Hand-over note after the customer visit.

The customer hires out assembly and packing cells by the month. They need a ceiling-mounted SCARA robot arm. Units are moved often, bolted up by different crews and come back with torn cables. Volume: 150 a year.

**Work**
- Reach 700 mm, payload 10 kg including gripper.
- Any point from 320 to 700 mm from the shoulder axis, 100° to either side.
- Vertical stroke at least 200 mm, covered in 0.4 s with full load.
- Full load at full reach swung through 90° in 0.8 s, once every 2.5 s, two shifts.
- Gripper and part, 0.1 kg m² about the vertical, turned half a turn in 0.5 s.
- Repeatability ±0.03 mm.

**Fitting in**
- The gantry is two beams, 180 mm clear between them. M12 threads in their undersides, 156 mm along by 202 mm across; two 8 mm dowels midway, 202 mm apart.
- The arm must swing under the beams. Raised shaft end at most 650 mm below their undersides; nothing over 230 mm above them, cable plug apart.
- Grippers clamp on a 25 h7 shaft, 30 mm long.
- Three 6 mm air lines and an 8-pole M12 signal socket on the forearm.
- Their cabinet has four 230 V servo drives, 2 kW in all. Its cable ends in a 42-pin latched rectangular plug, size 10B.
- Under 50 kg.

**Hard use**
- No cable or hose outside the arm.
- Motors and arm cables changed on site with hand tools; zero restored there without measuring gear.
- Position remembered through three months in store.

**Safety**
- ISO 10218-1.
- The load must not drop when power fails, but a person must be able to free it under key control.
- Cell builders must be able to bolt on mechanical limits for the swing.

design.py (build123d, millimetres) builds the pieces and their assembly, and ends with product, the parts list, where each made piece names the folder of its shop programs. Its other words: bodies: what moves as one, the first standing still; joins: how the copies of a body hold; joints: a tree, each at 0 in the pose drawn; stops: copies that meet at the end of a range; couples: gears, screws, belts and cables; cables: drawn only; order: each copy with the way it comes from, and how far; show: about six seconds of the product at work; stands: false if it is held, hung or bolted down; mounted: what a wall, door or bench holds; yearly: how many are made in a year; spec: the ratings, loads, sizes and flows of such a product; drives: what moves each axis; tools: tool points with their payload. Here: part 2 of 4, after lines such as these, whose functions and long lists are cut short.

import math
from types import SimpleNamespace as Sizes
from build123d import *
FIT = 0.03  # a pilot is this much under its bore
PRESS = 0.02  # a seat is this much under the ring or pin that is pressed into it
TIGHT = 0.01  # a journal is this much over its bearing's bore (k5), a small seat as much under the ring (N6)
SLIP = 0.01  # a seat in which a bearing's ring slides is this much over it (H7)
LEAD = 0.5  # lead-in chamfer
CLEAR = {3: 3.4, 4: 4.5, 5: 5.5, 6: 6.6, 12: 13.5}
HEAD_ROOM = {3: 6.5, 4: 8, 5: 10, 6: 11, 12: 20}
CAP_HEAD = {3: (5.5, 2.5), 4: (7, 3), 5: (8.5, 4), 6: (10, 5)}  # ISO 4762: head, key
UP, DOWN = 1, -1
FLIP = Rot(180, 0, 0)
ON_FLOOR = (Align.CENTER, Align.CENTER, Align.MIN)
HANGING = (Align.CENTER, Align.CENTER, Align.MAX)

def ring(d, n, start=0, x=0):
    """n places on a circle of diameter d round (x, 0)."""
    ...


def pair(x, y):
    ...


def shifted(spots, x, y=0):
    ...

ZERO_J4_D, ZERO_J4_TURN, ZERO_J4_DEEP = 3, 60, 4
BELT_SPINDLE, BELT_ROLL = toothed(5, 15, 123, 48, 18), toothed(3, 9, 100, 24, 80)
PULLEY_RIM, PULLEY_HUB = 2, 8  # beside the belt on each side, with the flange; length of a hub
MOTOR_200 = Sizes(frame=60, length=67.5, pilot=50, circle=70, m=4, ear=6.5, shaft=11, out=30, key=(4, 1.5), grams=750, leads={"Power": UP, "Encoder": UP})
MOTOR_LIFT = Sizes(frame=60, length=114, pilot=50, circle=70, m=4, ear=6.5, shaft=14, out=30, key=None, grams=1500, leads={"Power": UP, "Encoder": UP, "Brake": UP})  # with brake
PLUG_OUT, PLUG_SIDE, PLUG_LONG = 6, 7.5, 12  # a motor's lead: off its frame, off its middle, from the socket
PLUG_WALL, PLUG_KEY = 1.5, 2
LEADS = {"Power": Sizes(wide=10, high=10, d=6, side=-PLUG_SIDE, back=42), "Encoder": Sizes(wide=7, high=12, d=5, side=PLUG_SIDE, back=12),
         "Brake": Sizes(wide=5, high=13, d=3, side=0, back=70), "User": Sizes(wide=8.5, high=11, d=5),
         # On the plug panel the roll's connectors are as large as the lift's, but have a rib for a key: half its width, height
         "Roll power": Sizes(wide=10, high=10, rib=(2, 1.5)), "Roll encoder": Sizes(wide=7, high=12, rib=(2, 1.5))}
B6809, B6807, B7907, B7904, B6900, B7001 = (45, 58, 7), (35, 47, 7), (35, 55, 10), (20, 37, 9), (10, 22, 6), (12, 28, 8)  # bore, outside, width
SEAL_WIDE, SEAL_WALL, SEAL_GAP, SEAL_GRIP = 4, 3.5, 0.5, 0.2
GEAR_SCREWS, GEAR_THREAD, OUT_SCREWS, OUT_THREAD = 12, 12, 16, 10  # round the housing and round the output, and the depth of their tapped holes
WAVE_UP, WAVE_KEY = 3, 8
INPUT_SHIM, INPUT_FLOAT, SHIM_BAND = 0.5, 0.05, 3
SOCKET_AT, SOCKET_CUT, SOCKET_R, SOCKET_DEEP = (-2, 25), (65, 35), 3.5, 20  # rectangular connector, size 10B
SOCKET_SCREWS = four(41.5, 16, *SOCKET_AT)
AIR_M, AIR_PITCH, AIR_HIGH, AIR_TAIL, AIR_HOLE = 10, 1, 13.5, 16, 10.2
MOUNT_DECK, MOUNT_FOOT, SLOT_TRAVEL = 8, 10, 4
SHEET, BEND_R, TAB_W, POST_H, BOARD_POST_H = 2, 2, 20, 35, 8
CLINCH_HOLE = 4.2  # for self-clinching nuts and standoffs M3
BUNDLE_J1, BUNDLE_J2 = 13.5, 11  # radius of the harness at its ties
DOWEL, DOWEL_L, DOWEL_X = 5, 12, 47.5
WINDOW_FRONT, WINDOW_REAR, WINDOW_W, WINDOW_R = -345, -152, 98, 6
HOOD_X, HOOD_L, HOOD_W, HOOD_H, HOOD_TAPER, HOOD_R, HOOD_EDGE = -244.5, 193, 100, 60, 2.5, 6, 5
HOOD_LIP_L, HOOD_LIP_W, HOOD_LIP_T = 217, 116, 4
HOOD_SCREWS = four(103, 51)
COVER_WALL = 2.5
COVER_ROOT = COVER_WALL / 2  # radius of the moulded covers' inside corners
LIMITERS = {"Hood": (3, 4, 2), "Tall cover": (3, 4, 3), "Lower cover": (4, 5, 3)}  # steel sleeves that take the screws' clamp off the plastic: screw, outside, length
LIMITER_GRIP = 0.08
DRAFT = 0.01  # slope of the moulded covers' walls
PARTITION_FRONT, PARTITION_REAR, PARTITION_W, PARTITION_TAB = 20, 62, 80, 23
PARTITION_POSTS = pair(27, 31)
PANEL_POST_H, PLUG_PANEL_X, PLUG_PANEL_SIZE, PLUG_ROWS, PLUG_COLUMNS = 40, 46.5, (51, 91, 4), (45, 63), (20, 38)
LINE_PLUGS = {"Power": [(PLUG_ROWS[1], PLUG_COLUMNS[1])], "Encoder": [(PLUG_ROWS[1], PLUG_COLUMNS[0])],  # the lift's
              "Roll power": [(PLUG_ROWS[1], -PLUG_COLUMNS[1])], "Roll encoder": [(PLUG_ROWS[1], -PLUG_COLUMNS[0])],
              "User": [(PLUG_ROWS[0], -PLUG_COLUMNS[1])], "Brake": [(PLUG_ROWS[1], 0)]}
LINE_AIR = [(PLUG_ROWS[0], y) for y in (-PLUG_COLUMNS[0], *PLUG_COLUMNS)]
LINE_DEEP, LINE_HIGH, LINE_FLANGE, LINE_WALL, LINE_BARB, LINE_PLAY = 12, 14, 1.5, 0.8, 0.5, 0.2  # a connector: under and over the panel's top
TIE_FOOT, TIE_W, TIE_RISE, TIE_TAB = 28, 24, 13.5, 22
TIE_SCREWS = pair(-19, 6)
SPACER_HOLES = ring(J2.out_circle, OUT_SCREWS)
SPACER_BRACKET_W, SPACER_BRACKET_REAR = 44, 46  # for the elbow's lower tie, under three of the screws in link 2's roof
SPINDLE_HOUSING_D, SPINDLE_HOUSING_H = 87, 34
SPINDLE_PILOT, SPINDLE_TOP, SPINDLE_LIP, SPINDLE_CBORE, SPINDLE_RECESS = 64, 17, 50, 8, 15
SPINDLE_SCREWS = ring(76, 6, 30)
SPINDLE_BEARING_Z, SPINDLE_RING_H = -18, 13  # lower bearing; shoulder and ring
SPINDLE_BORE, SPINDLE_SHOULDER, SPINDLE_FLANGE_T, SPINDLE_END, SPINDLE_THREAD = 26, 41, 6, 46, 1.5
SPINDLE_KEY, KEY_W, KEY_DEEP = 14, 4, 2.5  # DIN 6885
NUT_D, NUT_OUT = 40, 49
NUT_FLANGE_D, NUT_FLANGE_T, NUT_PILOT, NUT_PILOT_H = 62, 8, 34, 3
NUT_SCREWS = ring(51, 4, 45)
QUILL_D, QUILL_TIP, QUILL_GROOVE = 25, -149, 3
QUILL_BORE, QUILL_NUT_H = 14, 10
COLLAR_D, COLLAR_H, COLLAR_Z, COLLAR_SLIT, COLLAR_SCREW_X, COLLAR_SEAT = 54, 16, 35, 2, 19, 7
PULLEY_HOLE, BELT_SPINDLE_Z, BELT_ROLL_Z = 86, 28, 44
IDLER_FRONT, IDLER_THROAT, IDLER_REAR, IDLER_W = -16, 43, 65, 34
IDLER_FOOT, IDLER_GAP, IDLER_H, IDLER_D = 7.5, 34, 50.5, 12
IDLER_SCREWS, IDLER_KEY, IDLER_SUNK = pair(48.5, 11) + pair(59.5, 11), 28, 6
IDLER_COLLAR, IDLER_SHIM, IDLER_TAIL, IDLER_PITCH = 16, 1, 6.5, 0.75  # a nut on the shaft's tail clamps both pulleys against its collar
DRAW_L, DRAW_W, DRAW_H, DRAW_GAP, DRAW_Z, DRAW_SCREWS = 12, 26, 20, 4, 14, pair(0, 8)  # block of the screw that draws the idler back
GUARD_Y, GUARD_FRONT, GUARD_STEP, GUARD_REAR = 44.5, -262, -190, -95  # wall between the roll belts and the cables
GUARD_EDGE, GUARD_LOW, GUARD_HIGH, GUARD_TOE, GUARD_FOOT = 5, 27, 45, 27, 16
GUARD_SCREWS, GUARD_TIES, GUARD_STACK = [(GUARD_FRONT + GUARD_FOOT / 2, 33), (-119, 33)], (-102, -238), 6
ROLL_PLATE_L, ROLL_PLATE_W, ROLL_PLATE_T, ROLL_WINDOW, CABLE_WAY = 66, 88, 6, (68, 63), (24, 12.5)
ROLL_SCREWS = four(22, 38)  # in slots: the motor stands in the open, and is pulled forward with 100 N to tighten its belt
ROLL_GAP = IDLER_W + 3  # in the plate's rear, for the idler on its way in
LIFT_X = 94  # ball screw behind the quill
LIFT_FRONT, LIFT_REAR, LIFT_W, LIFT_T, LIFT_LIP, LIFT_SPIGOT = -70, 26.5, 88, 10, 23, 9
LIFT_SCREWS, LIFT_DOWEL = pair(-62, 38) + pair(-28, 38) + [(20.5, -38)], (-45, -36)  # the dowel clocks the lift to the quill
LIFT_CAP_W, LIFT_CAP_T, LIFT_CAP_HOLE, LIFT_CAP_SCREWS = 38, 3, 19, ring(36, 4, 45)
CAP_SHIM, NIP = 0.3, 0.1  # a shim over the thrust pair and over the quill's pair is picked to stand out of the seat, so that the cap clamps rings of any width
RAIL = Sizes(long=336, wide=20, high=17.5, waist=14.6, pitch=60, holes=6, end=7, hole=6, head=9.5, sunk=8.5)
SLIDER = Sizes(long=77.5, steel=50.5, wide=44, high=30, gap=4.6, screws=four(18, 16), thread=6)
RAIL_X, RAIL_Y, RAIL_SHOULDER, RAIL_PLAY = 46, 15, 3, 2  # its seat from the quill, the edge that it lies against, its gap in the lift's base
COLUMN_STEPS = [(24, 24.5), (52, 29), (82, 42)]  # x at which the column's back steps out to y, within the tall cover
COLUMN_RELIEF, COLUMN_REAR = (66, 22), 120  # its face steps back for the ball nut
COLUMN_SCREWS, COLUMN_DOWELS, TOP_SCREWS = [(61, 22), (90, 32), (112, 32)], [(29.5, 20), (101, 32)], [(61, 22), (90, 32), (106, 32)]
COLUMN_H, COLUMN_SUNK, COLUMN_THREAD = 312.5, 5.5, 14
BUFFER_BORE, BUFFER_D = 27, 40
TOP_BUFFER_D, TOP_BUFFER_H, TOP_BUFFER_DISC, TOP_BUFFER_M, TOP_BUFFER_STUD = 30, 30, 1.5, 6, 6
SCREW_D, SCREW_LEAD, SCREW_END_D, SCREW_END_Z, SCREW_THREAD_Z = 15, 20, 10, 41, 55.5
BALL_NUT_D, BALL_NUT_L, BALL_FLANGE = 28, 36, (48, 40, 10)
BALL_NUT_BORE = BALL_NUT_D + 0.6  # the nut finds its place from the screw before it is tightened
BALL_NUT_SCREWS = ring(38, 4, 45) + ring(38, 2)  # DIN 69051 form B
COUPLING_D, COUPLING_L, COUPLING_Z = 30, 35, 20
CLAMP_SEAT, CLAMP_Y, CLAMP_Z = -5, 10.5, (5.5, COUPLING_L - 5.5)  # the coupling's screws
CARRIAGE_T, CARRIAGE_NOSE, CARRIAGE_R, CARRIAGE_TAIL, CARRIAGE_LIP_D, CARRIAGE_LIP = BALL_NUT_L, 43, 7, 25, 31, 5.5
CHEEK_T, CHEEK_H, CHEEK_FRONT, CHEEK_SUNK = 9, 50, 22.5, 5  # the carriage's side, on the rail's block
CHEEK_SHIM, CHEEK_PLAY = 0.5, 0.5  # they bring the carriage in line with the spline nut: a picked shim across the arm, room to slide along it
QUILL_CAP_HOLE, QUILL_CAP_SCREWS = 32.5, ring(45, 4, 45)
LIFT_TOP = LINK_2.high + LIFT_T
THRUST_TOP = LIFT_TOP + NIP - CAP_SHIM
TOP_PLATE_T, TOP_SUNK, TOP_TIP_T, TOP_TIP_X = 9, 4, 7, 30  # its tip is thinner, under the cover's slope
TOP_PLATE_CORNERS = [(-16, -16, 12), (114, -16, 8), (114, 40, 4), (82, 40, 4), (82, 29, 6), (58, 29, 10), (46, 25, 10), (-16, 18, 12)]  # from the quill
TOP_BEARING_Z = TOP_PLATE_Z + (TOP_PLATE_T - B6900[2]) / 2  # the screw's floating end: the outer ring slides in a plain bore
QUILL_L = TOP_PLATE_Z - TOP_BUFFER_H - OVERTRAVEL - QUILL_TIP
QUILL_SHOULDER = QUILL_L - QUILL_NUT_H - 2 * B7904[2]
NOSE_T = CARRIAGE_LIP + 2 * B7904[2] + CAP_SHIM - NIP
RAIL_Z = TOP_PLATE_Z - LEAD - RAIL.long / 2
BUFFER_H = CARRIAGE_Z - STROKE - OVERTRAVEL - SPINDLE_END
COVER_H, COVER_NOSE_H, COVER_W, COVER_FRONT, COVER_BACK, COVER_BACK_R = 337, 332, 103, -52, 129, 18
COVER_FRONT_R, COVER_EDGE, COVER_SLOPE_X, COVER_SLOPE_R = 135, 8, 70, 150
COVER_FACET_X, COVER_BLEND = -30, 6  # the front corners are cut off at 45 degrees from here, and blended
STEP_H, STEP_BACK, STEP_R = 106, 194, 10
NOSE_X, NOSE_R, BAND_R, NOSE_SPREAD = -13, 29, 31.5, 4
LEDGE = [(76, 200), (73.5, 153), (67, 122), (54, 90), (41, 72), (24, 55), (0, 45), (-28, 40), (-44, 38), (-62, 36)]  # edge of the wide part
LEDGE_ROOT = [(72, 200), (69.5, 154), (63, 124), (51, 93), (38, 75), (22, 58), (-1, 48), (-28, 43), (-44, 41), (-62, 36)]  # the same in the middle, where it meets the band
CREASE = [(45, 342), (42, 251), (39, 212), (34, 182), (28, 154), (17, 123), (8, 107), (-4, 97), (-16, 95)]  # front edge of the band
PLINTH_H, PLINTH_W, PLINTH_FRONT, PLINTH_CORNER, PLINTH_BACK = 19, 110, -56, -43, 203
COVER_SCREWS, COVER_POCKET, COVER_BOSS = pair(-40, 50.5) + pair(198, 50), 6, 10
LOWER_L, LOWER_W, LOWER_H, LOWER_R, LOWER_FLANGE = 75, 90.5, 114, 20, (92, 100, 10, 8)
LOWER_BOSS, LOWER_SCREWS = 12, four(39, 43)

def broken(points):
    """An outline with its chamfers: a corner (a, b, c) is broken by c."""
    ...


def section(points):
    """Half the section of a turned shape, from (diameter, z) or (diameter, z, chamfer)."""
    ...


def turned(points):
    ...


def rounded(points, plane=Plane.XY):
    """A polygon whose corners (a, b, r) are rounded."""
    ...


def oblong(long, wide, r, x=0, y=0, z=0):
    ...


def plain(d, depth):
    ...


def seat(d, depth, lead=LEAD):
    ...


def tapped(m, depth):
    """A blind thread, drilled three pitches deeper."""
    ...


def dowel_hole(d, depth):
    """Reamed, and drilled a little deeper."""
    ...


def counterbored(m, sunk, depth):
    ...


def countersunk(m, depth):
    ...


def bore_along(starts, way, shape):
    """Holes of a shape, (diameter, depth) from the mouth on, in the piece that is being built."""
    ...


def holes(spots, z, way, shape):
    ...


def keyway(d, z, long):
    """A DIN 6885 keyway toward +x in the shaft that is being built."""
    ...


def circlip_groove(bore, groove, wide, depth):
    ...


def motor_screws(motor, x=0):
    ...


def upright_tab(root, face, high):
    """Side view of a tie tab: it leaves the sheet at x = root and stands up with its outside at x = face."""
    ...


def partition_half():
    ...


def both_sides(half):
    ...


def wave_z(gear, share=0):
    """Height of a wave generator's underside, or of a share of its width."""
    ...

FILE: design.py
def guard_top():
    """The guard's upper edge from the rear on: high beside the large pulley, low where the roll motor's leads cross it."""
    return [(GUARD_REAR, GUARD_EDGE, 2), (GUARD_REAR, GUARD_HIGH, 2), (GUARD_STEP, GUARD_HIGH, 4), (GUARD_STEP, GUARD_LOW, 4), (GUARD_FRONT, GUARD_LOW, 4)]


def make_cable_guard():
    inside = GUARD_Y - SHEET
    foot = [(GUARD_TOE, 0), (GUARD_Y, 0, BEND_R + SHEET), (GUARD_Y, GUARD_EDGE), (inside, GUARD_EDGE), (inside, SHEET, BEND_R), (GUARD_TOE, SHEET)]
    with BuildPart() as guard:
        extrude(rounded([*guard_top(), (GUARD_FRONT, GUARD_EDGE)], Plane.XZ.offset(-inside)), amount=SHEET, dir=(0, 1, 0))
        for x, _ in GUARD_SCREWS:
            extrude(rounded(foot, Plane.YZ.offset(x)), amount=GUARD_FOOT / 2, both=True)
        holes(GUARD_SCREWS, 0, UP, plain(CLINCH_HOLE, SHEET))
    return guard.part


def make_belt_partition():
    with BuildPart() as partition:
        extrude(rounded(both_sides(partition_half())), amount=SHEET, dir=(0, 0, 1))
        extrude(upright_tab(PARTITION_FRONT, BUNDLE_J2, PARTITION_TAB), amount=TAB_W / 2, both=True)
        holes(PARTITION_POSTS, 0, UP, plain(CLEAR[4], SHEET))
    return partition.part


def plug_panel_outline():
    return oblong(*PLUG_PANEL_SIZE, PLUG_PANEL_X)


def plug_windows():
    return [oblong(LEADS[kind].high + LINE_PLAY, LEADS[kind].wide + LINE_PLAY, LINE_PLAY, *spot) for kind, spots in LINE_PLUGS.items() for spot in spots]


def make_plug_panel():
    with BuildPart() as panel:
        extrude(plug_panel_outline(), amount=SHEET)
        for window in plug_windows():
            extrude(window, amount=SHEET, mode=Mode.SUBTRACT)
        holes(LINE_AIR, 0, UP, plain(AIR_HOLE, SHEET))
        holes(PARTITION_POSTS, 0, UP, plain(CLEAR[4], SHEET))
    return panel.part


def spacer_bracket_half():
    return [(PARTITION_FRONT, TAB_W / 2), (PARTITION_FRONT, SPACER_BRACKET_W / 2, 4), (SPACER_BRACKET_REAR, SPACER_BRACKET_W / 2, 4)]


SPACER_BRACKET_HOLES = [SPACER_HOLES[k] for k in (-1, 0, 1)]


def make_spacer_bracket():
    """Its tab stands up in the spacer's bore, and the whole bundle is tied to it."""
    with BuildPart() as bracket:
        extrude(rounded(both_sides(spacer_bracket_half())), amount=SHEET, dir=(0, 0, 1))
        extrude(upright_tab(PARTITION_FRONT, BUNDLE_J2, PARTITION_TAB), amount=TAB_W / 2, both=True)
        holes(SPACER_BRACKET_HOLES, 0, UP, plain(CLEAR[5], SHEET))
    return bracket.part


TIE_SHOULDER = 6  # the tab narrows this far from the riser


def make_tie_bracket():
    outer = BEND_R + SHEET
    with BuildPart() as bracket:
        extrude(rounded([(-TIE_FOOT, 0), (0, 0, outer), (0, TIE_RISE - SHEET, BEND_R), (TIE_TAB, TIE_RISE - SHEET), (TIE_TAB, TIE_RISE), (-SHEET, TIE_RISE, outer), (-SHEET, SHEET, BEND_R), (-TIE_FOOT, SHEET)], Plane.XZ), amount=TIE_W / 2, both=True)
        with Locations(*[(TIE_SHOULDER + TIE_TAB / 2, side * TAB_W, 0) for side in (1, -1)]):
            Box(TIE_TAB, TAB_W, TIE_RISE, align=ON_FLOOR, mode=Mode.SUBTRACT)
        holes(TIE_SCREWS, 0, UP, plain(CLINCH_HOLE, SHEET))
    return bracket.part


# ---------------------------------------------------------------- covers
def drafted(long, wide, r, z0, z1):
    """A rounded box that narrows away from z = 0."""
    with BuildPart() as box:
        loft([oblong(long - 2 * k, wide - 2 * k, r - k, z=z) for z, k in ((z, DRAFT * z * math.copysign(1, z1)) for z in (z0, z1))], ruled=True)
    return box.part


def sharp_edges(shape, hollow):
    """The edges at which two faces meet in a hollow corner, or else in a ridge."""
    normals, found = {}, ShapeList()
    for face in shape.faces():
        for edge in face.edges():
            normals.setdefault(edge, []).append(face.normal_at(edge @ 0.5))
    for edge, (first, *others) in normals.items():
        if others and first.get_angle(others[0]) > 30 and shape.is_inside(edge @ 0.5 + (first - others[0]) * 0.1) == hollow:
            found.append(edge)
    return found


def screw_pocket(d, cover, high):
    """A moulded counterbore from the top of a rim down to the screw's seat, and the hole for its sleeve."""
    _, sleeve, long = LIMITERS[cover]
    return [(d + 2 * DRAFT * (high - long), 0), (d, high - long), (sleeve - LIMITER_GRIP, high - long), (sleeve - LIMITER_GRIP, high)]


def boss(d, high):
    """Stands in a cover's room, from the rim's top down through the parting."""
    return [(d + 4 * DRAFT * high, 0), (d, 2 * high)]


def hood_shell(inset=0):
    slope = 2 * HOOD_TAPER / HOOD_H
    with BuildPart() as shell:
        loft([oblong(HOOD_L - 2 * inset - slope * z, HOOD_W - 2 * inset - slope * z, HOOD_R - inset, z=z) for z in (-inset, HOOD_H - inset)], ruled=True)
        fillet(edges().group_by(Axis.Z)[-1], HOOD_EDGE - inset)
    return shell.part


def hood_outside():
    with BuildPart() as hood:
        add(hood_shell())
        add(drafted(HOOD_LIP_L, HOOD_LIP_W, HOOD_R, 0, HOOD_LIP_T))
        fillet(sharp_edges(hood.part, hollow=True), COVER_ROOT)
        holes(HOOD_SCREWS, HOOD_LIP_T, DOWN, screw_pocket(COVER_POCKET, "Hood", HOOD_LIP_T))
    return hood.part


def make_hood():
    with BuildPart() as hood:
        add(hood_outside())
        add(hood_shell(COVER_WALL), mode=Mode.SUBTRACT)
    return hood.part


def nose_plan(r, z):
    """The round nose of the tall cover at a height; its sides spread toward the back."""
    sin, cos = math.sin(math.radians(NOSE_SPREAD)), math.cos(math.radians(NOSE_SPREAD))
    back, r = LEDGE[0][0] + 10, r - DRAFT * z
    start, end = (NOSE_X - r * sin, r * cos), (back, (r + (back - NOSE_X) * sin) / cos)
    with BuildSketch(Plane.XY.offset(z)) as plan:
        with BuildLine():
            ThreePointArc(start, (NOSE_X - r, 0), (start[0], -start[1]))
            Polyline(start, end, (back, -end[1]), (start[0], -start[1]))
        make_face()
    return plan.sketch


def front_plan(inset, z):
    """The bowed front of the wide part at a height, with room to spare behind it."""
    blend, inset = COVER_BLEND - inset, inset + DRAFT * z
    half, r, middle = COVER_W / 2 - inset, COVER_FRONT_R - inset, COVER_FRONT + COVER_FRONT_R
    corner, facet = middle - math.sqrt(r ** 2 - half ** 2), COVER_FACET_X + inset * math.tan(math.pi / 8)
    with BuildSketch(Plane.XY.offset(z)) as plan:
        with BuildLine():
            ThreePointArc((corner, half), (middle - r, 0), (corner, -half))
            Polyline((corner, -half), (PLINTH_BACK, -half), (PLINTH_BACK, half), (corner, half))
        make_face()
        add(rounded([(facet - half, 0), (facet, -half), (PLINTH_BACK, -half), (PLINTH_BACK, half), (facet, half)]), mode=Mode.INTERSECT)
        fillet(vertices().filter_by_position(Axis.X, COVER_FRONT, 0), blend)
    return plan.sketch


def above_ledge(inset, across):
    """What the wide part of the tall cover leaves free, seen from the side; across runs from -1 to 1, and the ledge falls away toward both sides."""
    curve = [(x0 + (x1 - x0) * across ** 4, z0 + (z1 - z0) * across ** 4) for (x0, z0), (x1, z1) in zip(LEDGE_ROOT, LEDGE)]
    points, top = shifted(curve, inset, -inset), COVER_H + 10
    with BuildSketch(Plane.XZ.offset(-across * (COVER_W / 2 - inset + 1))) as free:
        with BuildLine():
            Spline(*points, tangents=[(-2 * DRAFT, -1), (-1, -0.1)])
            Polyline(points[-1], (points[-1][0], top), (points[0][0] + 2 * DRAFT * (top - points[0][1]), top), points[0])
        make_face()
    return free.sketch


def cover_bodies(inset=0):
    """Wide part, band and nose of the tall cover's outside above the plinth, or with an inset those of its room."""
    half, top, step, foot = COVER_W / 2 - inset, COVER_H - inset, STEP_H - inset, PLINTH_H - 2 * COVER_WALL
    back, rear, far = COVER_BACK - inset, STEP_BACK - inset, COVER_FRONT - 20
    side = [(far, foot), (rear - DRAFT * foot, foot), (rear - DRAFT * step, step, STEP_R - inset), (back - DRAFT * step, step, STEP_R + inset), (back - DRAFT * top, top, COVER_BACK_R - inset), (far, top)]
    over_slope = rounded([(COVER_SLOPE_X, top, COVER_SLOPE_R), (back, top), (back, top + 10), (COVER_FRONT, top + 10), (COVER_FRONT, COVER_NOSE_H - inset)], Plane.XZ)
    with BuildPart() as wide:
        loft([front_plan(inset, z) for z in (0, COVER_H + 10)], ruled=True)
        extrude(rounded(side, Plane.XZ), amount=COVER_W, both=True, mode=Mode.INTERSECT)
        loft([above_ledge(inset, across) for across in (-1, -0.5, 0, 0.5, 1)], mode=Mode.SUBTRACT)
        fillet([e for e in edges() if abs(e.center().Y) > half - 5 and e.center().Z > foot + 1 and e.center().X > LEDGE[0][0] + 15], COVER_EDGE - inset)
    with BuildPart() as band:
        loft([nose_plan(BAND_R - inset, z) for z in (PLINTH_H, top + 1)], ruled=True)
        extrude(over_slope, amount=half, both=True, mode=Mode.SUBTRACT)
        crease = shifted(CREASE, inset, -inset)
        with BuildSketch(Plane.XZ):
            with BuildLine():
                Spline(*crease, tangents=[(-2 * DRAFT, -1), (-1, 0)])
                Polyline(crease[-1], (far, crease[-1][1]), (far, crease[0][1]), crease[0])
            make_face()
        extrude(amount=half, both=True, mode=Mode.SUBTRACT)
    with BuildPart() as nose:
        loft([nose_plan(NOSE_R - inset, z) for z in (PLINTH_H, top + 1)], ruled=True)
        extrude(over_slope, amount=half, both=True, mode=Mode.SUBTRACT)
    return wide.part, band.part, nose.part


def plinth(inset=0):
    plans = []
    for z in (-inset, PLINTH_H - inset):
        k = inset + DRAFT * z
        half, corner, back = PLINTH_W / 2 - k, PLINTH_CORNER + 0.6 * k, PLINTH_BACK - k
        with BuildSketch(Plane.XY.offset(z)) as plan:
            with BuildLine():
                ThreePointArc((corner, half), (PLINTH_FRONT + k, 0), (corner, -half))
                Polyline((corner, -half), (back, -half), (back, half), (corner, half))
            make_face()
        plans.append(plan.sketch)
    with BuildPart() as block:
        loft(plans, ruled=True)
    return block.part


def tall_cover_outside():
    with BuildPart() as cover:
        for body in (plinth(), *cover_bodies()):
            add(body)
        split(bisect_by=Plane.XZ)
        fillet(sharp_edges(cover.part, hollow=True), COVER_ROOT)
        mirror(about=Plane.XZ)
        holes(COVER_SCREWS, PLINTH_H, DOWN, screw_pocket(COVER_POCKET, "Tall cover", PLINTH_H))
    return cover.part


def tall_cover_room():
    with BuildPart() as room:
        add(plinth(COVER_WALL))
        holes(COVER_SCREWS, PLINTH_H, DOWN, boss(COVER_BOSS, PLINTH_H))
        fillet(sharp_edges(room.part, hollow=False).filter_by_position(Axis.Z, 0, PLINTH_H), COVER_ROOT)
        for body in cover_bodies(COVER_WALL):
            ridges = sharp_edges(body, hollow=False).filter_by_position(Axis.Z, PLINTH_H + 1, COVER_H).filter_by_position(Axis.X, COVER_FRONT, LEDGE[0][0] + 8)
            add(body.fillet(COVER_ROOT, ridges))
    return room.part


def make_tall_cover():
    with BuildPart() as cover:
        add(tall_cover_outside())
        add(tall_cover_room(), mode=Mode.SUBTRACT)
    return cover.part


def lower_cover_outside():
    long, wide, thick, r = LOWER_FLANGE
    with BuildPart() as cover:
        add(drafted(LOWER_L, LOWER_W, LOWER_R, 0, -LOWER_H))
        fillet(edges().group_by(Axis.Z)[0], COVER_WALL + COVER_ROOT)
        add(drafted(long, wide, r, 0, -thick))
        fillet(sharp_edges(cover.part, hollow=True), COVER_ROOT)
        holes(LOWER_SCREWS, -thick, UP, screw_pocket(HEAD_ROOM[4], "Lower cover", thick))
    return cover.part


def lower_cover_room():
    (long, wide, thick, r), wall = LOWER_FLANGE, COVER_WALL
    with BuildPart() as cup:
        add(drafted(LOWER_L - 2 * wall, LOWER_W - 2 * wall, LOWER_R - wall, 0, wall - LOWER_H))
        fillet(edges().group_by(Axis.Z)[0], COVER_ROOT)
    with BuildPart() as room:
        add(drafted(long - 2 * wall, wide - 2 * wall, r - wall, wall, wall - thick))
        holes(LOWER_SCREWS, -thick, UP, boss(LOWER_BOSS, thick))
        fillet(sharp_edges(room.part, hollow=False).filter_by_position(Axis.Z, -thick, 0), COVER_ROOT)
        add(cup.part)
    return room.part


def make_lower_cover():
    with BuildPart() as cover:
        add(lower_cover_outside())
        add(lower_cover_room(), mode=Mode.SUBTRACT)
    return cover.part


# ---------------------------------------------------------------- roll drive
CIRCLIP_22 = (23, 1, 1.1)  # DIN 472: groove, ring, width of the groove
SPINDLE_RING_Z = SPINDLE_BEARING_Z + B7907[2]
SPINDLE_UPPER_Z = SPINDLE_RING_Z + SPINDLE_RING_H
SPINDLE_PULLEY_Z = SPINDLE_UPPER_Z + B7907[2]
SPINDLE_RECESS_Z, SPINDLE_SEAT = SPINDLE_RECESS - SPINDLE_HOUSING_H, B7907[1] - TIGHT
SPINDLE_HOUSING_PROFILE = [(SPINDLE_PILOT, -SPINDLE_HOUSING_H, LEAD), (SPINDLE_HOUSING_D, -SPINDLE_HOUSING_H, 1), (SPINDLE_HOUSING_D, 0, LEAD), (SPINDLE_PILOT - 2 * FIT, 0), (SPINDLE_PILOT - 2 * FIT, SPINDLE_TOP, LEAD),
                           (SPINDLE_SEAT, SPINDLE_TOP, LEAD), (SPINDLE_SEAT, SPINDLE_UPPER_Z), (SPINDLE_LIP, SPINDLE_UPPER_Z), (SPINDLE_LIP, SPINDLE_RING_Z), (SPINDLE_SEAT, SPINDLE_RING_Z),
                           (SPINDLE_SEAT, SPINDLE_RECESS_Z, LEAD), (SPINDLE_PILOT, SPINDLE_RECESS_Z)]
SPINDLE_Z = NUT_FLANGE_T - SPINDLE_HOUSING_H


def roll_zero(d):
    """Mouth and direction of the roll's zero hole in a rim of diameter d."""
    x, y = ring(d, 1, ZERO_J4_TURN)[0]
    return (x, y, SPINDLE_Z + SPINDLE_FLANGE_T / 2), (-2 * x / d, -2 * y / d, 0)


def make_spindle_housing():
    mouth, way = roll_zero(SPINDLE_HOUSING_D)
    with BuildPart() as housing:
        revolve(section(SPINDLE_HOUSING_PROFILE), Axis.Z)
        holes(SPINDLE_SCREWS, -SPINDLE_HOUSING_H, UP, counterbored(4, SPINDLE_CBORE, SPINDLE_HOUSING_H))
        bore_along([mouth], way, plain(ZERO_J4_D, SPINDLE_RECESS))
    return housing.part


SPINDLE_NUT_Z = BELT_SPINDLE_Z + BELT_SPINDLE.width / 2 + PULLEY_RIM
SPINDLE_RELIEF, SPINDLE_KEY_Z = (32.6, 3), 25  # under the lock nut's thread: diameter, width
SPINDLE_PROFILE = [(NUT_PILOT, SPINDLE_Z, LEAD), (NUT_FLANGE_D, SPINDLE_Z, LEAD), (NUT_FLANGE_D, SPINDLE_Z + SPINDLE_FLANGE_T, LEAD), (SPINDLE_SHOULDER, SPINDLE_Z + SPINDLE_FLANGE_T), (SPINDLE_SHOULDER, SPINDLE_BEARING_Z, 0.3),
                   (B7907[0], SPINDLE_BEARING_Z), (B7907[0], SPINDLE_END, 1), (SPINDLE_BORE, SPINDLE_END, LEAD), (SPINDLE_BORE, SPINDLE_Z + NUT_PILOT_H + 0.5), (NUT_PILOT, SPINDLE_Z + NUT_PILOT_H + 0.5)]


def make_spindle():
    mouth, way = roll_zero(NUT_FLANGE_D)
    with BuildPart() as spindle:
        revolve(section(SPINDLE_PROFILE), Axis.Z)
        revolve(section(circlip_groove(B7907[0] + 1, *SPINDLE_RELIEF, SPINDLE_NUT_Z)), Axis.Z, mode=Mode.SUBTRACT)
        holes(NUT_SCREWS, SPINDLE_Z, UP, plain(4, SPINDLE_FLANGE_T))
        keyway(B7907[0], SPINDLE_KEY_Z, SPINDLE_KEY)
        bore_along([mouth], way, dowel_hole(ZERO_J4_D, ZERO_J4_DEEP))
    return spindle.part


def ring_profile(bore, outside, high):
    return [(bore, 0, 0.3), (outside, 0, 0.3), (outside, high, 0.3), (bore, high, 0.3)]


INNER_RING_PROFILE = ring_profile(B7907[0] + 0.1, SPINDLE_SHOULDER, SPINDLE_RING_H)


def make_inner_spacer_ring():
    return turned(INNER_RING_PROFILE)


IDLER_TOP_Z, IDLER_LIP, IDLER_THREAD, DRAW_THREAD, DRAW_BLOCK_THREAD = IDLER_FOOT + IDLER_GAP, 19, 13, 17, 12


def idler_side():
    return rounded([(IDLER_FRONT, 0), (IDLER_REAR, 0), (IDLER_REAR, IDLER_H), (IDLER_FRONT, IDLER_H), (IDLER_FRONT, IDLER_TOP_Z), (IDLER_THROAT, IDLER_TOP_Z),
                    (IDLER_THROAT, IDLER_FOOT), (IDLER_FRONT, IDLER_FOOT)], Plane.XZ)


def make_idler_frame():
    d, od, wide = B6900
    with BuildPart() as frame:
        extrude(idler_side(), amount=IDLER_W / 2, both=True)
        holes([(0, 0)], IDLER_H, DOWN, seat(od + SLIP, IDLER_H - IDLER_FOOT + wide))
        holes([(0, 0)], 0, UP, plain(IDLER_LIP, IDLER_FOOT))
        revolve(section(circlip_groove(od - 1, CIRCLIP_22[0], -CIRCLIP_22[2], IDLER_TOP_Z + wide)), Axis.Z, mode=Mode.SUBTRACT)
        holes(IDLER_SCREWS, 0, UP, tapped(5, IDLER_THREAD))
        bore_along([(IDLER_REAR, 0, DRAW_Z)], (-1, 0, 0), tapped(5, DRAW_THREAD))
    return frame.part


def make_draw_block():
    with BuildPart() as block:
        Box(DRAW_L, DRAW_W, DRAW_H, align=ON_FLOOR)
        holes(DRAW_SCREWS, 0, UP, tapped(4, DRAW_BLOCK_THREAD))
        bore_along([(-DRAW_L / 2, 0, DRAW_Z)], (1, 0, 0), plain(CLEAR[5], DRAW_L))
    return block.part


# The pulleys' seat ends short of the shim, so that the nut's force goes through bearing, shim and both pulleys.
IDLER_END, IDLER_STEP, IDLER_RELIEF = -B6900[2] - IDLER_TAIL, IDLER_SHIM + 0.5, (8.8, 1.5)  # under the thread: diameter, width
IDLER_PROFILE = [(0, IDLER_END), (B6900[0], IDLER_END, LEAD), (B6900[0], IDLER_STEP), (IDLER_D - PRESS, IDLER_STEP, 0.3), (IDLER_D - PRESS, IDLER_GAP - IDLER_SHIM), (IDLER_COLLAR, IDLER_GAP - IDLER_SHIM),
                 (IDLER_COLLAR, IDLER_GAP), (B6900[0] + TIGHT, IDLER_GAP), (B6900[0] + TIGHT, IDLER_GAP + B6900[2], LEAD), (0, IDLER_GAP + B6900[2])]

def make_idler_shaft():
    with BuildPart() as shaft:
        revolve(section(IDLER_PROFILE), Axis.Z)
        revolve(section(circlip_groove(B6900[0] + 1, *IDLER_RELIEF, IDLER_RELIEF[1] - B6900[2])), Axis.Z, mode=Mode.SUBTRACT)
        keyway(IDLER_D, IDLER_GAP / 2, IDLER_KEY)
    return shaft.part


ROLL_PILOT = MOTOR_200.pilot + 0.4


def roll_plate_outline():
    x, y, notch, deep = ROLL_PLATE_L / 2, ROLL_PLATE_W / 2, CABLE_WAY[0] / 2 + SLOT_TRAVEL, ROLL_WINDOW[1] / 2
    with BuildSketch() as outline:
        add(rounded([(x, -y, 4), (x, y, 4), (notch, y, 2), (notch, deep, 4), (-notch, deep, 4), (-notch, y, 2), (-x, y, 4), (-x, -y, 4)]))
        Circle(ROLL_PILOT / 2, mode=Mode.SUBTRACT)
        Rectangle(ROLL_PLATE_L, ROLL_GAP, align=(Align.MIN, Align.CENTER), mode=Mode.SUBTRACT)
    return outline.sketch


def make_roll_motor_plate():
    with BuildPart() as plate:
        extrude(roll_plate_outline(), amount=ROLL_PLATE_T, dir=(0, 0, 1))
        holes(motor_screws(MOTOR_200), 0, UP, plain(4, ROLL_PLATE_T))
        holes(ROLL_SCREWS, 0, UP, plain(5, ROLL_PLATE_T))
    return plate.part


COLLAR_PROFILE = [(QUILL_D, 0, LEAD), (COLLAR_D, 0, LEAD), (COLLAR_D, COLLAR_H, LEAD), (QUILL_D, COLLAR_H, LEAD)]


def make_stop_collar():
    with BuildPart() as collar:
        revolve(section(COLLAR_PROFILE), Axis.Z)
        Box(COLLAR_D, COLLAR_SLIT, COLLAR_H, align=(Align.MIN, Align.CENTER, Align.MIN), mode=Mode.SUBTRACT)
        bore_along([(COLLAR_SCREW_X, -COLLAR_D / 2, COLLAR_H / 2)], (0, 1, 0), [*counterbored(5, COLLAR_D / 2 - COLLAR_SEAT, COLLAR_D / 2), (5, COLLAR_D / 2), (5, COLLAR_D)])
    return collar.part


# ---------------------------------------------------------------- lift
CHEEK_Y, CHEEK_REAR, CHEEK_Z = RAIL_Y - SLIDER.high - CHEEK_SHIM, RAIL_X + SLIDER.wide / 2 + CHEEK_PLAY, CARRIAGE_T - CHEEK_H  # the cheek's face, its rear end, its lower edge
FORK_Y = CHEEK_Y - CHEEK_T - RAIL_PLAY


def lift_base_outline():
    """A fork: rail, block and the carriage's cheek reach down between its prongs."""
    y, rail, root = LIFT_W / 2, RAIL_X - LIFT_X, -MOTOR_LIFT.pilot / 2
    near, far, behind, half = FORK_Y, RAIL_Y - RAIL_SHOULDER, RAIL_Y + RAIL_PLAY, RAIL.wide / 2 + RAIL_PLAY
    return rounded([(LIFT_REAR, -y, WINDOW_R), (LIFT_REAR, y, WINDOW_R), (LIFT_FRONT, y, WINDOW_R), (LIFT_FRONT, far, 1), (rail - half, far, 1), (rail - half, behind, 3.5), (rail + half, behind, 3.5),
                    (rail + half, far, 1), (root, far, 3.5), (root, near, 3.5), (LIFT_FRONT, near, 1), (LIFT_FRONT, -y, WINDOW_R)])


LIFT_CAP_THREAD, THRUST_SEAT = 7, 2 * B7001[2] + CAP_SHIM - NIP


def make_lift_base():
    with BuildPart() as base:
        extrude(lift_base_outline(), amount=LIFT_T, dir=(0, 0, 1))
        revolve(section([(0, 0), (0, -LIFT_SPIGOT), (MOTOR_LIFT.pilot - FIT, -LIFT_SPIGOT, LEAD), (MOTOR_LIFT.pilot - FIT, 0)]), Axis.Z)
        holes([(0, 0)], LIFT_T, DOWN, [*seat(B7001[1], THRUST_SEAT), (LIFT_LIP, THRUST_SEAT), (LIFT_LIP, LIFT_T + LIFT_SPIGOT)])
        holes(shifted(COLUMN_SCREWS, -LIFT_X), 0, UP, counterbored(5, COLUMN_SUNK, LIFT_T))
        holes(shifted(COLUMN_DOWELS, -LIFT_X), 0, UP, plain(DOWEL + PRESS, LIFT_T))
        holes([LIFT_DOWEL], 0, UP, dowel_hole(DOWEL - PRESS, DOWEL_L / 2))
        holes(LIFT_SCREWS, 0, UP, plain(CLEAR[5], LIFT_T))
        holes(LIFT_CAP_SCREWS, LIFT_T, DOWN, tapped(3, LIFT_CAP_THREAD))
    return base.part


def bearing_cap_outline():
    return oblong(LIFT_CAP_W, LIFT_CAP_W, 4)


def quill_cap_outline():
    return oblong(CARRIAGE_NOSE, CARRIAGE_NOSE, CARRIAGE_R)


def clamp_cap(outline, hole, spots):
    with BuildPart() as cap:
        extrude(outline, amount=LIFT_CAP_T)
        holes([(0, 0)], 0, UP, plain(hole, LIFT_CAP_T))
        holes(spots, LIFT_CAP_T, DOWN, countersunk(3, LIFT_CAP_T))
    return cap.part


def make_bearing_cap():
    return clamp_cap(bearing_cap_outline(), LIFT_CAP_HOLE, LIFT_CAP_SCREWS)


def make_quill_cap():
    return clamp_cap(quill_cap_outline(), QUILL_CAP_HOLE, QUILL_CAP_SCREWS)


RAIL_SCREWS = [(RAIL.long / 2 - RAIL.end - k * RAIL.pitch, 0) for k in range(RAIL.holes)]
RAIL_EDGE, RAIL_LAND = RAIL_X + RAIL.wide / 2, RAIL_Y - RAIL_SHOULDER
RAIL_TAPPED = [(RAIL_X, RAIL_Y, RAIL_Z - LIFT_TOP + z) for z, _ in RAIL_SCREWS]


def make_column():
    (front, thin), (first, middle), (second, thick) = COLUMN_STEPS
    plan = [(front, RAIL_Y), (RAIL_EDGE, RAIL_Y), (RAIL_EDGE, RAIL_LAND), (COLUMN_RELIEF[0], RAIL_LAND), COLUMN_RELIEF, (COLUMN_REAR, COLUMN_RELIEF[1]),
            (COLUMN_REAR, thick), (second, thick), (second, middle), (first, middle), (first, thin), (front, thin)]
    with BuildPart() as column:
        extrude(rounded(plan), amount=COLUMN_H, dir=(0, 0, 1))
        bore_along(RAIL_TAPPED, (0, 1, 0), plain(5, thin - RAIL_Y))
        holes(COLUMN_SCREWS, 0, UP, tapped(5, COLUMN_THREAD))
        holes(COLUMN_DOWELS, 0, UP, dowel_hole(DOWEL - PRESS, DOWEL_L / 2))
        holes(TOP_SCREWS, COLUMN_H, DOWN, tapped(5, COLUMN_THREAD))
    return column.part


def top_plate_outline():
    return rounded(TOP_PLATE_CORNERS)


def make_top_plate():
    """It takes its place from the ball screw, and is screwed down with the nut at the top. Its tip carries the upper buffer."""
    with BuildPart() as plate:
        extrude(top_plate_outline(), amount=TOP_PLATE_T, dir=(0, 0, 1))
        with Locations((TOP_TIP_X, 0, TOP_TIP_T)):
            Box(LIFT_X, LIFT_X, TOP_PLATE_T, align=(Align.MAX, Align.CENTER, Align.MIN), mode=Mode.SUBTRACT)
        holes([(LIFT_X, 0)], 0, UP, seat(B6900[1] + SLIP, TOP_PLATE_T))
        holes([(0, 0)], 0, UP, plain(TOP_BUFFER_M, TOP_TIP_T))
        holes(TOP_SCREWS, TOP_PLATE_T, DOWN, counterbored(5, TOP_SUNK, TOP_PLATE_T))
    return plate.part


CHEEK_SCREWS = [(RAIL_X + x, CHEEK_Y - CHEEK_T, CHEEK_Z + CHEEK_H / 2 + z) for z, x in SLIDER.screws]
CARRIAGE_THREAD = 12


def carriage_outline():
    nose, side, rear, flat = CARRIAGE_NOSE / 2, CHEEK_Y - CHEEK_T, LIFT_X + CARRIAGE_TAIL, BALL_FLANGE[1] / 2
    return rounded([(-nose, -nose, CARRIAGE_R), (nose / 2, -nose, 20), (CHEEK_FRONT, side), (rear, side, CARRIAGE_R), (rear, flat, CARRIAGE_R), (RAIL_EDGE, flat, 20), (CHEEK_FRONT, nose), (-nose, nose, CARRIAGE_R)])


def make_carriage():
    with BuildPart() as carriage:
        extrude(Plane.XY.offset(CHEEK_Z) * carriage_outline(), amount=CHEEK_H, dir=(0, 0, 1))
        for x, end in ((CHEEK_FRONT, Align.MAX), (CHEEK_REAR, Align.MIN)):
            with Locations((x, 0, 0)):
                Box(LIFT_X, LIFT_X, CHEEK_H, align=(end, Align.CENTER, Align.MAX), mode=Mode.SUBTRACT)
        with Locations((CHEEK_FRONT, 0, NOSE_T)):
            Box(LIFT_X, LIFT_X, CHEEK_H, align=(Align.MAX, Align.CENTER, Align.MIN), mode=Mode.SUBTRACT)
        with Locations((CHEEK_FRONT, CHEEK_Y, CHEEK_Z)):
            Box(CHEEK_REAR - CHEEK_FRONT, LIFT_X, CHEEK_H, align=Align.MIN, mode=Mode.SUBTRACT)
        bore_along(CHEEK_SCREWS, (0, 1, 0), counterbored(5, CHEEK_SUNK, CHEEK_T))
        holes([(0, 0)], NOSE_T, DOWN, [*seat(B7904[1] - TIGHT, NOSE_T - CARRIAGE_LIP), (CARRIAGE_LIP_D, NOSE_T - CARRIAGE_LIP), (CARRIAGE_LIP_D, NOSE_T)])
        holes(QUILL_CAP_SCREWS, NOSE_T, DOWN, tapped(3, LIFT_CAP_THREAD))
        holes([(LIFT_X, 0)], CARRIAGE_T, DOWN, seat(BALL_NUT_BORE, CARRIAGE_T))
        holes(shifted(BALL_NUT_SCREWS, LIFT_X), CARRIAGE_T, DOWN, tapped(5, CARRIAGE_THREAD))
    return carriage.part


def carriage_shim_outline():
    return oblong(CHEEK_H, SLIDER.wide, 2)


def make_carriage_shim():
    with BuildPart() as shim:
        extrude(carriage_shim_outline(), amount=CHEEK_SHIM)
        holes(SLIDER.screws, 0, UP, plain(CLEAR[5], CHEEK_SHIM))
    return shim.part


# ---------------------------------------------------------------- bought: reducers, motors, drive parts
def o_ring_groove(d, cord, z, way):
    return section([(d - 1.35 * cord, z), (d + 1.35 * cord, z), (d + 1.35 * cord, z + way * 0.8 * cord), (d - 1.35 * cord, z + way * 0.8 * cord)])


def race(gear, play):
    """The crossed rollers' track between housing and output."""
    mid = -gear.ring / 2 - 1
    return [(gear.race + play, mid - 2.5), (gear.race + 5 + play, mid), (gear.race + play, mid + 2.5)]


def reducer_housing(gear):
    """Flexspline and outer ring of the crossed roller bearing."""
    end, below = WAVE_UP - gear.height, [(gear.od, -gear.ring, LEAD), *[(d, -z) for d, z in gear.lip]]
    with BuildPart() as housing:
        revolve(section([(gear.flex, 0), (gear.od, 0, LEAD), *below, (gear.race + 0.1, below[-1][1]), *race(gear, 0.1), (gear.race + 0.1, -2), (gear.flex + 1.2, -2), (gear.flex + 1.2, end), (gear.flex, end)]), Axis.Z)
        revolve(o_ring_groove(gear.o_top, 1.5, 0, DOWN), Axis.Z, mode=Mode.SUBTRACT)
        holes(ring(gear.circle, GEAR_SCREWS), 0, DOWN, plain(gear.m, GEAR_THREAD))
    return housing.part


def reducer_output(gear):
    """Circular spline and inner ring of the crossed roller bearing."""
    with BuildPart() as output:
        revolve(section([(gear.flex + 1.4, -2.5), (gear.race, -2.5), *race(gear, 0)[::-1], *[(d, -z, *edge) for d, z, *edge in gear.foot], (gear.pilot, -gear.height, 0.2), (gear.pilot, 2 - gear.height), (gear.flex + 1.4, 2 - gear.height)]), Axis.Z)
        revolve(o_ring_groove(gear.o_out, 1, -gear.height, UP), Axis.Z, mode=Mode.SUBTRACT)
        holes(ring(gear.out_circle, OUT_SCREWS), -gear.height, UP, plain(gear.m, OUT_THREAD))
    return output.part


def wave_generator(gear):
    low, top, ball = wave_z(gear), wave_z(gear, 1), gear.flex - 5
    with BuildPart() as wave:
        revolve(section([(gear.hub, low, LEAD), (ball - 3, low), (ball - 3, low + 1), (ball + 2, low + 1), (ball + 2, low), (gear.flex - 0.1, low, LEAD), (gear.flex - 0.1, top, LEAD), (gear.hub, top, LEAD)]), Axis.Z)
        with Locations((0, 0, low)):
            Box(gear.hub / 2 + KEY_W - KEY_DEEP + 0.3, KEY_W, gear.wave, align=(Align.MIN, Align.CENTER, Align.MIN), mode=Mode.SUBTRACT)
    return wave.part


def keyed(kind, inset=0):
    """Section of a socket, with one corner cut off as its key, or else with a rib in one side."""
    x, y = LEADS[kind].high / 2 - inset, LEADS[kind].wide / 2 - inset
    if hasattr(LEADS[kind], "rib"):
        half, deep = LEADS[kind].rib[0] + inset, LEADS[kind].rib[1]
        return rounded([(x, y), (half, y), (half, y - deep), (-half, y - deep), (-half, y), (-x, y), (-x, -y), (x, -y)])
    return rounded(broken([(x, y, PLUG_KEY), (-x, y), (-x, -y), (x, -y)]))


def socket_at(motor, kind):
    """A socket on a motor's +x side; its lead leaves toward the flange, or if it is set DOWN toward the rear."""
    return Pos(motor.frame / 2, LEADS[kind].side, motor.length - LEADS[kind].back) * (Rot() if motor.leads[kind] == UP else FLIP)


SIDEWAYS = Rot(0, 90, 0)


def stator(motor):
    """Servo motor: its flange lies on z = 0, the shaft points down."""
    waist = motor.circle / 2 - CAP_HEAD[motor.m][0] / 2 - 1
    with BuildPart() as body:
        extrude(oblong(motor.frame, motor.frame, 7), amount=motor.ear)
        with BuildSketch(Plane.XY.offset(motor.ear)):
            Rectangle(motor.frame, motor.frame)
            Rectangle(2 * waist, 2 * waist, rotation=45, mode=Mode.INTERSECT)
        extrude(amount=motor.length - motor.ear)
        chamfer(edges().group_by(Axis.Z)[-1], 1.5)
        revolve(section([(0, 0), (0, -3), (motor.pilot - FIT, -3, LEAD), (motor.pilot - FIT, 0)]), Axis.Z)
        holes(motor_screws(motor), 0, UP, plain(CLEAR[motor.m], motor.ear))
        revolve(section(rotor_profile(motor, 0.1)), Axis.Z, mode=Mode.SUBTRACT)
        for kind in motor.leads:
            extrude(socket_at(motor, kind) * SIDEWAYS * keyed(kind), amount=PLUG_OUT, both=True)
    return body.part


def rotor_profile(motor, play=0):
    d, core, end = motor.shaft + play, motor.frame / 2 + 10 * play, motor.length - 22
    return [(0, -motor.out), (d, -motor.out, LEAD), (d, 12 - play), (core, 12 - play), (core, end + play), (d, end + play), (d, end + 14 + play), (0, end + 14 + play)]


def rotor(motor):
    with BuildPart() as body:
        revolve(section(rotor_profile(motor)), Axis.Z)
        if motor.key:
            with BuildSketch(Plane.YZ):
                with Locations((0, -motor.out / 2 - 1.5)):
                    SlotOverall(motor.out - 7, motor.key[0], rotation=90)
            extrude(amount=motor.shaft / 2 + motor.key[1])
    return body.part


def motor_plug(kind):
    """Keyed angle plug: it sits on a socket that points to +x, and its lead leaves downward."""
    lead = LEADS[kind]
    with BuildPart() as plug:
        Box(11, lead.wide + 2 * PLUG_WALL, 18, align=(Align.MIN, Align.CENTER, Align.CENTER))
        chamfer(edges().group_by(Axis.X)[-1], 1)
        with Locations((PLUG_OUT, 0, 0)):
            Cylinder(lead.d / 2 + 1, PLUG_LONG, align=HANGING)
        extrude(SIDEWAYS * keyed(kind, PRESS / 2), amount=PLUG_OUT, both=True, mode=Mode.SUBTRACT)
    return plug.part


def along_belt(belt, s, out):
    """The point s along a belt, clockwise from the top of its first pulley, and out from its pitch line."""
    a, r1, r2 = belt.lean, belt.r1 + out, belt.r2 + out
    run, wrap = belt.c * math.cos(a), belt.r2 * (math.pi - 2 * a)
    if s < run:
        return r1 * math.sin(a) + s * math.cos(a), r1 * math.cos(a) - s * math.sin(a)
    if s < run + wrap:
        t = math.pi / 2 - a - (s - run) / belt.r2
        return belt.c + r2 * math.cos(t), r2 * math.sin(t)
    s -= run + wrap
    if s < run:
        return belt.c + r2 * math.sin(a) - s * math.cos(a), -r2 * math.cos(a) - s * math.sin(a)
    t = a - math.pi / 2 - (s - run) / belt.r1
    return r1 * math.cos(t), r1 * math.sin(t)


def timing_belt(belt):
    tooth = [(-u, depth) for u, depth in belt.tooth[::-1]] + belt.tooth
    r1, r2 = belt.r1 + belt.back, belt.r2 + belt.back
    first, second = along_belt(belt, 0, belt.back), along_belt(belt, belt.c * math.cos(belt.lean), belt.back)
    with BuildPart() as piece:
        with BuildSketch():
            with BuildLine():
                Line(first, second)
                ThreePointArc(second, (belt.c + r2, 0), (second[0], -second[1]))
                Line((second[0], -second[1]), (first[0], -first[1]))
                ThreePointArc((first[0], -first[1]), (-r1, 0), first)
            make_face()
        extrude(amount=belt.width / 2, both=True)
        inside = Wire.make_polygon([along_belt(belt, (k + 0.5) * belt.pitch + u, -belt.land - depth) for k in range(belt.teeth) for u, depth in tooth])
        extrude(Face(inside).translate((0, 0, -belt.width)), amount=2 * belt.width, dir=(0, 0, 1), mode=Mode.SUBTRACT)
    return piece.part


SET_WAYS = [(1, 0, 0), (0, 1, 0)]  # a pulley's two set screws


def hub_z(belt, side):
    return side * (belt.width / 2 + PULLEY_RIM + PULLEY_HUB / 2)


def timing_pulley(belt, which, bore, key=None, hub=None, side=UP, set_m=0, hub_l=PULLEY_HUB):
    """The first or second pulley of a belt; z = 0 is the belt's middle, the keyway lies toward +x."""
    teeth, r = (belt.n1, belt.r1) if which == 1 else (belt.n2, belt.r2)
    s = (belt.teeth - 0.5) * belt.pitch if which == 1 else (math.ceil(belt.c * math.cos(belt.lean) / belt.pitch) + 0.5) * belt.pitch
    x, y = along_belt(belt, s, 0)
    groove, sunk = belt.groove
    tip, half = r - belt.land, belt.width / 2 + PULLEY_RIM
    with BuildPart() as pulley:
        with Locations((0, 0, half - 0.6), (0, 0, 0.6 - half)):
            Cylinder(tip + 2.2, 1.2)
        if hub:
            with Locations((0, 0, side * (half + hub_l / 2))):
                Cylinder(hub / 2, hub_l)
        for way in SET_WAYS if set_m else ():
            bore_along([(0, 0, hub_z(belt, side))], way, plain(set_m, hub))
        with BuildSketch(Plane.XY.offset(1.2 - half)):
            Circle(tip)
            with PolarLocations(tip - sunk, teeth, math.degrees(math.atan2(y, x - belt.c * (which - 1)))):
                Circle(groove, mode=Mode.SUBTRACT)
        extrude(amount=2 * half - 2.4, clean=False)
        with BuildSketch(Plane.XY.offset(-half - hub_l)):
            Circle(bore / 2)
            if key:
                Rectangle(bore / 2 + key[1] + 0.3, key[0], align=(Align.MIN, Align.CENTER))
        extrude(amount=2 * (half + hub_l), clean=False, mode=Mode.SUBTRACT)
    return pulley.part


def raceway(size, play=0):
    """Outside of a bearing's inner ring, with the balls' track."""
    d, od, wide = size
    rim = d + 0.32 * (od - d) + play
    return [(rim, 0.3 * wide), (rim - 0.1 * (od - d), wide / 2), (rim, 0.7 * wide)]


def inner_ring(size):
    (d, _, wide), track = size, raceway(size)
    return turned([(d, 0, 0.4), (track[0][0], 0), *track, (track[0][0], wide), (d, wide, 0.4)])


def outer_ring(size):
    """With the balls, cage and both seals."""
    (d, od, wide), track = size, raceway(size, 0.1)
    inside, land = track[0][0], od - 0.3 * (od - d)
    return turned([(inside, 0.4), (land, 0.4), (land, 0), (od, 0, 0.4), (od, wide, 0.4), (land, wide), (land, wide - 0.4), (inside, wide - 0.4), *track[::-1]])


def shaft_seal(d):
    """Its closed side lies on z = 0, the lip faces up."""
    od, lip = d + 2 * SEAL_WALL + SEAL_GRIP, SEAL_WIDE - 0.3
    return turned([(d + 1.2, 0), (od, 0, LEAD), (od, SEAL_WIDE, 0.3), (od - 2, SEAL_WIDE), (od - 2, 1.2), (d + 2.8, 1.2), (d + 3, lip), (d + 1.2, lip), (d - 2 * SEAL_GRIP, lip - 0.9), (d + 1.2, 1.2)])


def shim_sizes(bearing):
    """Bore and outside of a shim that bears on the outer ring only."""
    return bearing[1] - 2 * SHIM_BAND, bearing[1] - 0.2


def bearing_shim(bearing, thick):
    bore, outside = shim_sizes(bearing)
    return turned([(bore, 0), (outside, 0), (outside, thick), (bore, thick)])


def o_ring(d, cord):
    with BuildPart() as piece:
        Torus(d / 2, cord / 2)
    return piece.part


def circlip(size):
    groove, thick, _ = size
    band = 1.2 + groove / 16
    with BuildPart() as clip:
        with BuildSketch():
            Circle(groove / 2)
            Circle(groove / 2 - band, mode=Mode.SUBTRACT)
            with Locations(*[(side * 4.2, band / 2 + 1 - math.sqrt(groove ** 2 / 4 - 18)) for side in (1, -1)]):
                Circle(1.9)
                Circle(0.8, mode=Mode.SUBTRACT)
            Rectangle(4.2, groove, align=(Align.CENTER, Align.MAX), mode=Mode.SUBTRACT)
        extrude(amount=thick)
    return clip.part


def shaft_circlip(size):
    """DIN 471, with its gap toward -x."""
    groove, thick, _, back, lug = size
    eyes = pair(-(groove + lug) / 2 + 0.5, lug / 2 + 1)
    with BuildPart() as clip:
        with BuildSketch():
            with Locations((back / 4, 0)):
                Circle(groove / 2 + 0.75 * back)
            with Locations(*eyes):
                Circle(lug / 2)
                Circle(1.25, mode=Mode.SUBTRACT)
            Circle(groove / 2, mode=Mode.SUBTRACT)
            Rectangle(groove, 3, align=(Align.MAX, Align.CENTER), mode=Mode.SUBTRACT)
        extrude(amount=thick)
    return clip.part


def lock_nut(d, od, high, nose=0, nose_h=0):
    """Slotted shaft nut; its nose bears on z = 0."""
    with BuildPart() as nut:
        start = [(d, 0), (nose, 0), (nose, nose_h), (od, nose_h, LEAD)] if nose else [(d, 0), (od, 0, LEAD)]
        revolve(section([*start, (od, high, LEAD), (d, high)]), Axis.Z)
        with PolarLocations(od / 2, 4):
            Box(3.5, 4, high, align=ON_FLOOR, mode=Mode.SUBTRACT)
    return nut.part


def parallel_key(long):
    """DIN 6885 A; it lies on x = 0."""
    with BuildPart() as key:
        with BuildSketch(Plane.YZ):
            SlotOverall(long, KEY_W, rotation=90)
        extrude(amount=KEY_W)
    return key.part


def make_spline_shaft():
    shoulder = QUILL_SHOULDER
    with BuildPart() as shaft:
        revolve(section([(QUILL_BORE, 0, LEAD), (QUILL_D, 0, LEAD), (QUILL_D, shoulder, 0.3), (B7904[0], shoulder), (B7904[0], QUILL_L, LEAD), (QUILL_BORE, QUILL_L, LEAD)]), Axis.Z)
        holes(pair(0, QUILL_D / 2 + 0.3), 0, UP, plain(QUILL_GROOVE, shoulder))
    return shaft.part


NUT_SUNK = 4


def make_spline_nut():
    with BuildPart() as nut:
        top = NUT_FLANGE_T + NUT_PILOT_H
        revolve(section([(QUILL_D + 0.1, -NUT_OUT), (NUT_D, -NUT_OUT, LEAD), (NUT_D, 0), (NUT_FLANGE_D, 0), (NUT_FLANGE_D, NUT_FLANGE_T), (NUT_PILOT - FIT, NUT_FLANGE_T), (NUT_PILOT - FIT, top, LEAD), (QUILL_D + 0.1, top)]), Axis.Z)
        with Locations(*[(x, y, 4 - NUT_OUT) for x, y in pair(0, QUILL_D / 2 + 0.3)]):
            Cylinder(QUILL_GROOVE / 2 - 0.04, NUT_OUT + 3, align=ON_FLOOR)  # the rows of balls
        holes(NUT_SCREWS, 0, UP, counterbored(4, NUT_SUNK, NUT_FLANGE_T))
        bore_along([(-16, 12, 15 - NUT_OUT)], (4, -3, 0), plain(3, 2))  # oil hole
    return nut.part


def make_ball_screw():
    journal, top = B7001[0], TOP_BEARING_Z
    return turned([(0, SCREW_END_Z), (SCREW_END_D, SCREW_END_Z, LEAD), (SCREW_END_D, SCREW_THREAD_Z), (journal, SCREW_THREAD_Z, LEAD), (journal, THRUST_TOP), (SCREW_D, THRUST_TOP, LEAD),
                   (SCREW_D, top - 2, LEAD), (13, top - 2), (13, top), (B6900[0] + TIGHT, top), (B6900[0] + TIGHT, top + 7, LEAD), (0, top + 7)])


def make_ball_nut():
    d, flats, thick = BALL_FLANGE
    with BuildPart() as nut:
        revolve(section([(SCREW_D + 0.1, -BALL_NUT_L), (BALL_NUT_D - FIT, -BALL_NUT_L, LEAD), (BALL_NUT_D - FIT, 0), (d, 0), (d, thick), (SCREW_D + 0.1, thick)]), Axis.Z)
        Box(2 * d, flats, 4 * BALL_NUT_L, mode=Mode.INTERSECT)
        holes(BALL_NUT_SCREWS, 0, UP, plain(CLEAR[5], thick))
    return nut.part


def make_coupling():
    """Jaw coupling with two clamping hubs."""
    d, hub = COUPLING_D, 12
    with BuildPart() as coupling:
        revolve(section([(MOTOR_LIFT.shaft, 0, LEAD), (d, 0, LEAD), (d, hub), (d - 1, hub), (d - 1, COUPLING_L - hub), (d, COUPLING_L - hub), (d, COUPLING_L, LEAD), (SCREW_END_D, COUPLING_L, LEAD),
                         (SCREW_END_D, COUPLING_L / 2), (MOTOR_LIFT.shaft, COUPLING_L / 2)]), Axis.Z)
        with Locations(*[(0, d / 2, z) for z in CLAMP_Z]):
            Box(1, d, hub, mode=Mode.SUBTRACT)
        bore_along([(-d / 2, CLAMP_Y, z) for z in CLAMP_Z], (1, 0, 0), [*counterbored(3, d / 2 + CLAMP_SEAT, d / 2), (3, d / 2), (3, d)])
    return coupling.part


def rail_section(play=0):
    side, waist, high = RAIL.wide / 2 + play, RAIL.waist / 2 + play, RAIL.high + play
    half = [(side, -play), (side, 8), (waist, 10), (waist, 12), (side, 14), (side, high - 1), (side - 1, high)]
    return rounded(half + [(-y, z) for y, z in half[::-1]], Plane.YZ)


def make_rail():
    with BuildPart() as rail:
        extrude(rail_section(), amount=RAIL.long / 2, both=True)
        holes(RAIL_SCREWS, RAIL.high, DOWN, [*plain(RAIL.head, RAIL.sunk), (RAIL.hole, RAIL.sunk), (RAIL.hole, RAIL.high)])
    return rail.part


def make_rail_block():
    with BuildPart() as block:
        with Locations((0, 0, SLIDER.gap)):
            Box(SLIDER.steel, SLIDER.wide, SLIDER.high - SLIDER.gap, align=ON_FLOOR)
            chamfer(edges().filter_by(Axis.X).group_by(Axis.Z)[-1], LEAD)
            Box(SLIDER.long, SLIDER.wide - 1.5, SLIDER.high - SLIDER.gap - 1.5, align=ON_FLOOR)  # end caps and seals
        extrude(rail_section(0.05), amount=SLIDER.long / 2, both=True, mode=Mode.SUBTRACT)
        holes(SLIDER.screws, SLIDER.high, DOWN, plain(5, SLIDER.thread))
    return block.part


def make_bottom_buffer():
    return turned(ring_profile(BUFFER_BORE, BUFFER_D, BUFFER_H))


def make_top_buffer():
    return turned([(0, -TOP_BUFFER_H), (TOP_BUFFER_D, -TOP_BUFFER_H, LEAD), (TOP_BUFFER_D, -TOP_BUFFER_DISC), (0, -TOP_BUFFER_DISC)])


def make_top_buffer_stud():
    """The steel disc to which the urethane is bonded."""
    return turned([(0, -TOP_BUFFER_DISC), (TOP_BUFFER_D, -TOP_BUFFER_DISC), (TOP_BUFFER_D, 0), (TOP_BUFFER_M, 0), (TOP_BUFFER_M, TOP_BUFFER_STUD, LEAD), (0, TOP_BUFFER_STUD)])


# ---------------------------------------------------------------- bought: connections
SOCKET_FLANGE, LEVER_PIN, LEVER_PIVOT = 4, 4, (-28, 11)


def make_connector_housing():
    with BuildPart() as housing:
        extrude(oblong(93, 43, 4), amount=SOCKET_FLANGE)
        extrude(oblong(72, 43, 4), amount=18)
        with Locations(*[Plane((side * LEVER_PIVOT[0], 0, LEVER_PIVOT[1]), z_dir=(0, 1, 0)) for side in (1, -1)]):
            Cylinder(LEVER_PIN / 2, 49)
        extrude(oblong(64, 34, 3), amount=18, mode=Mode.SUBTRACT)
        holes(shifted(SOCKET_SCREWS, -SOCKET_AT[0], -SOCKET_AT[1]), 0, UP, plain(CLEAR[4], SOCKET_FLANGE))
    return housing.part


def make_connector_insert():
    with BuildPart() as insert:
        extrude(oblong(64, 34, 3, z=-SOCKET_DEEP), amount=SOCKET_DEEP + 17)
        extrude(oblong(52, 30, 2, z=17), amount=-9, mode=Mode.SUBTRACT)
        with Locations((0, 0, 8)):
            with GridLocations(7, 4.6, 7, 6):
                Box(1.4, 1.4, 7, align=ON_FLOOR)
    return insert.part
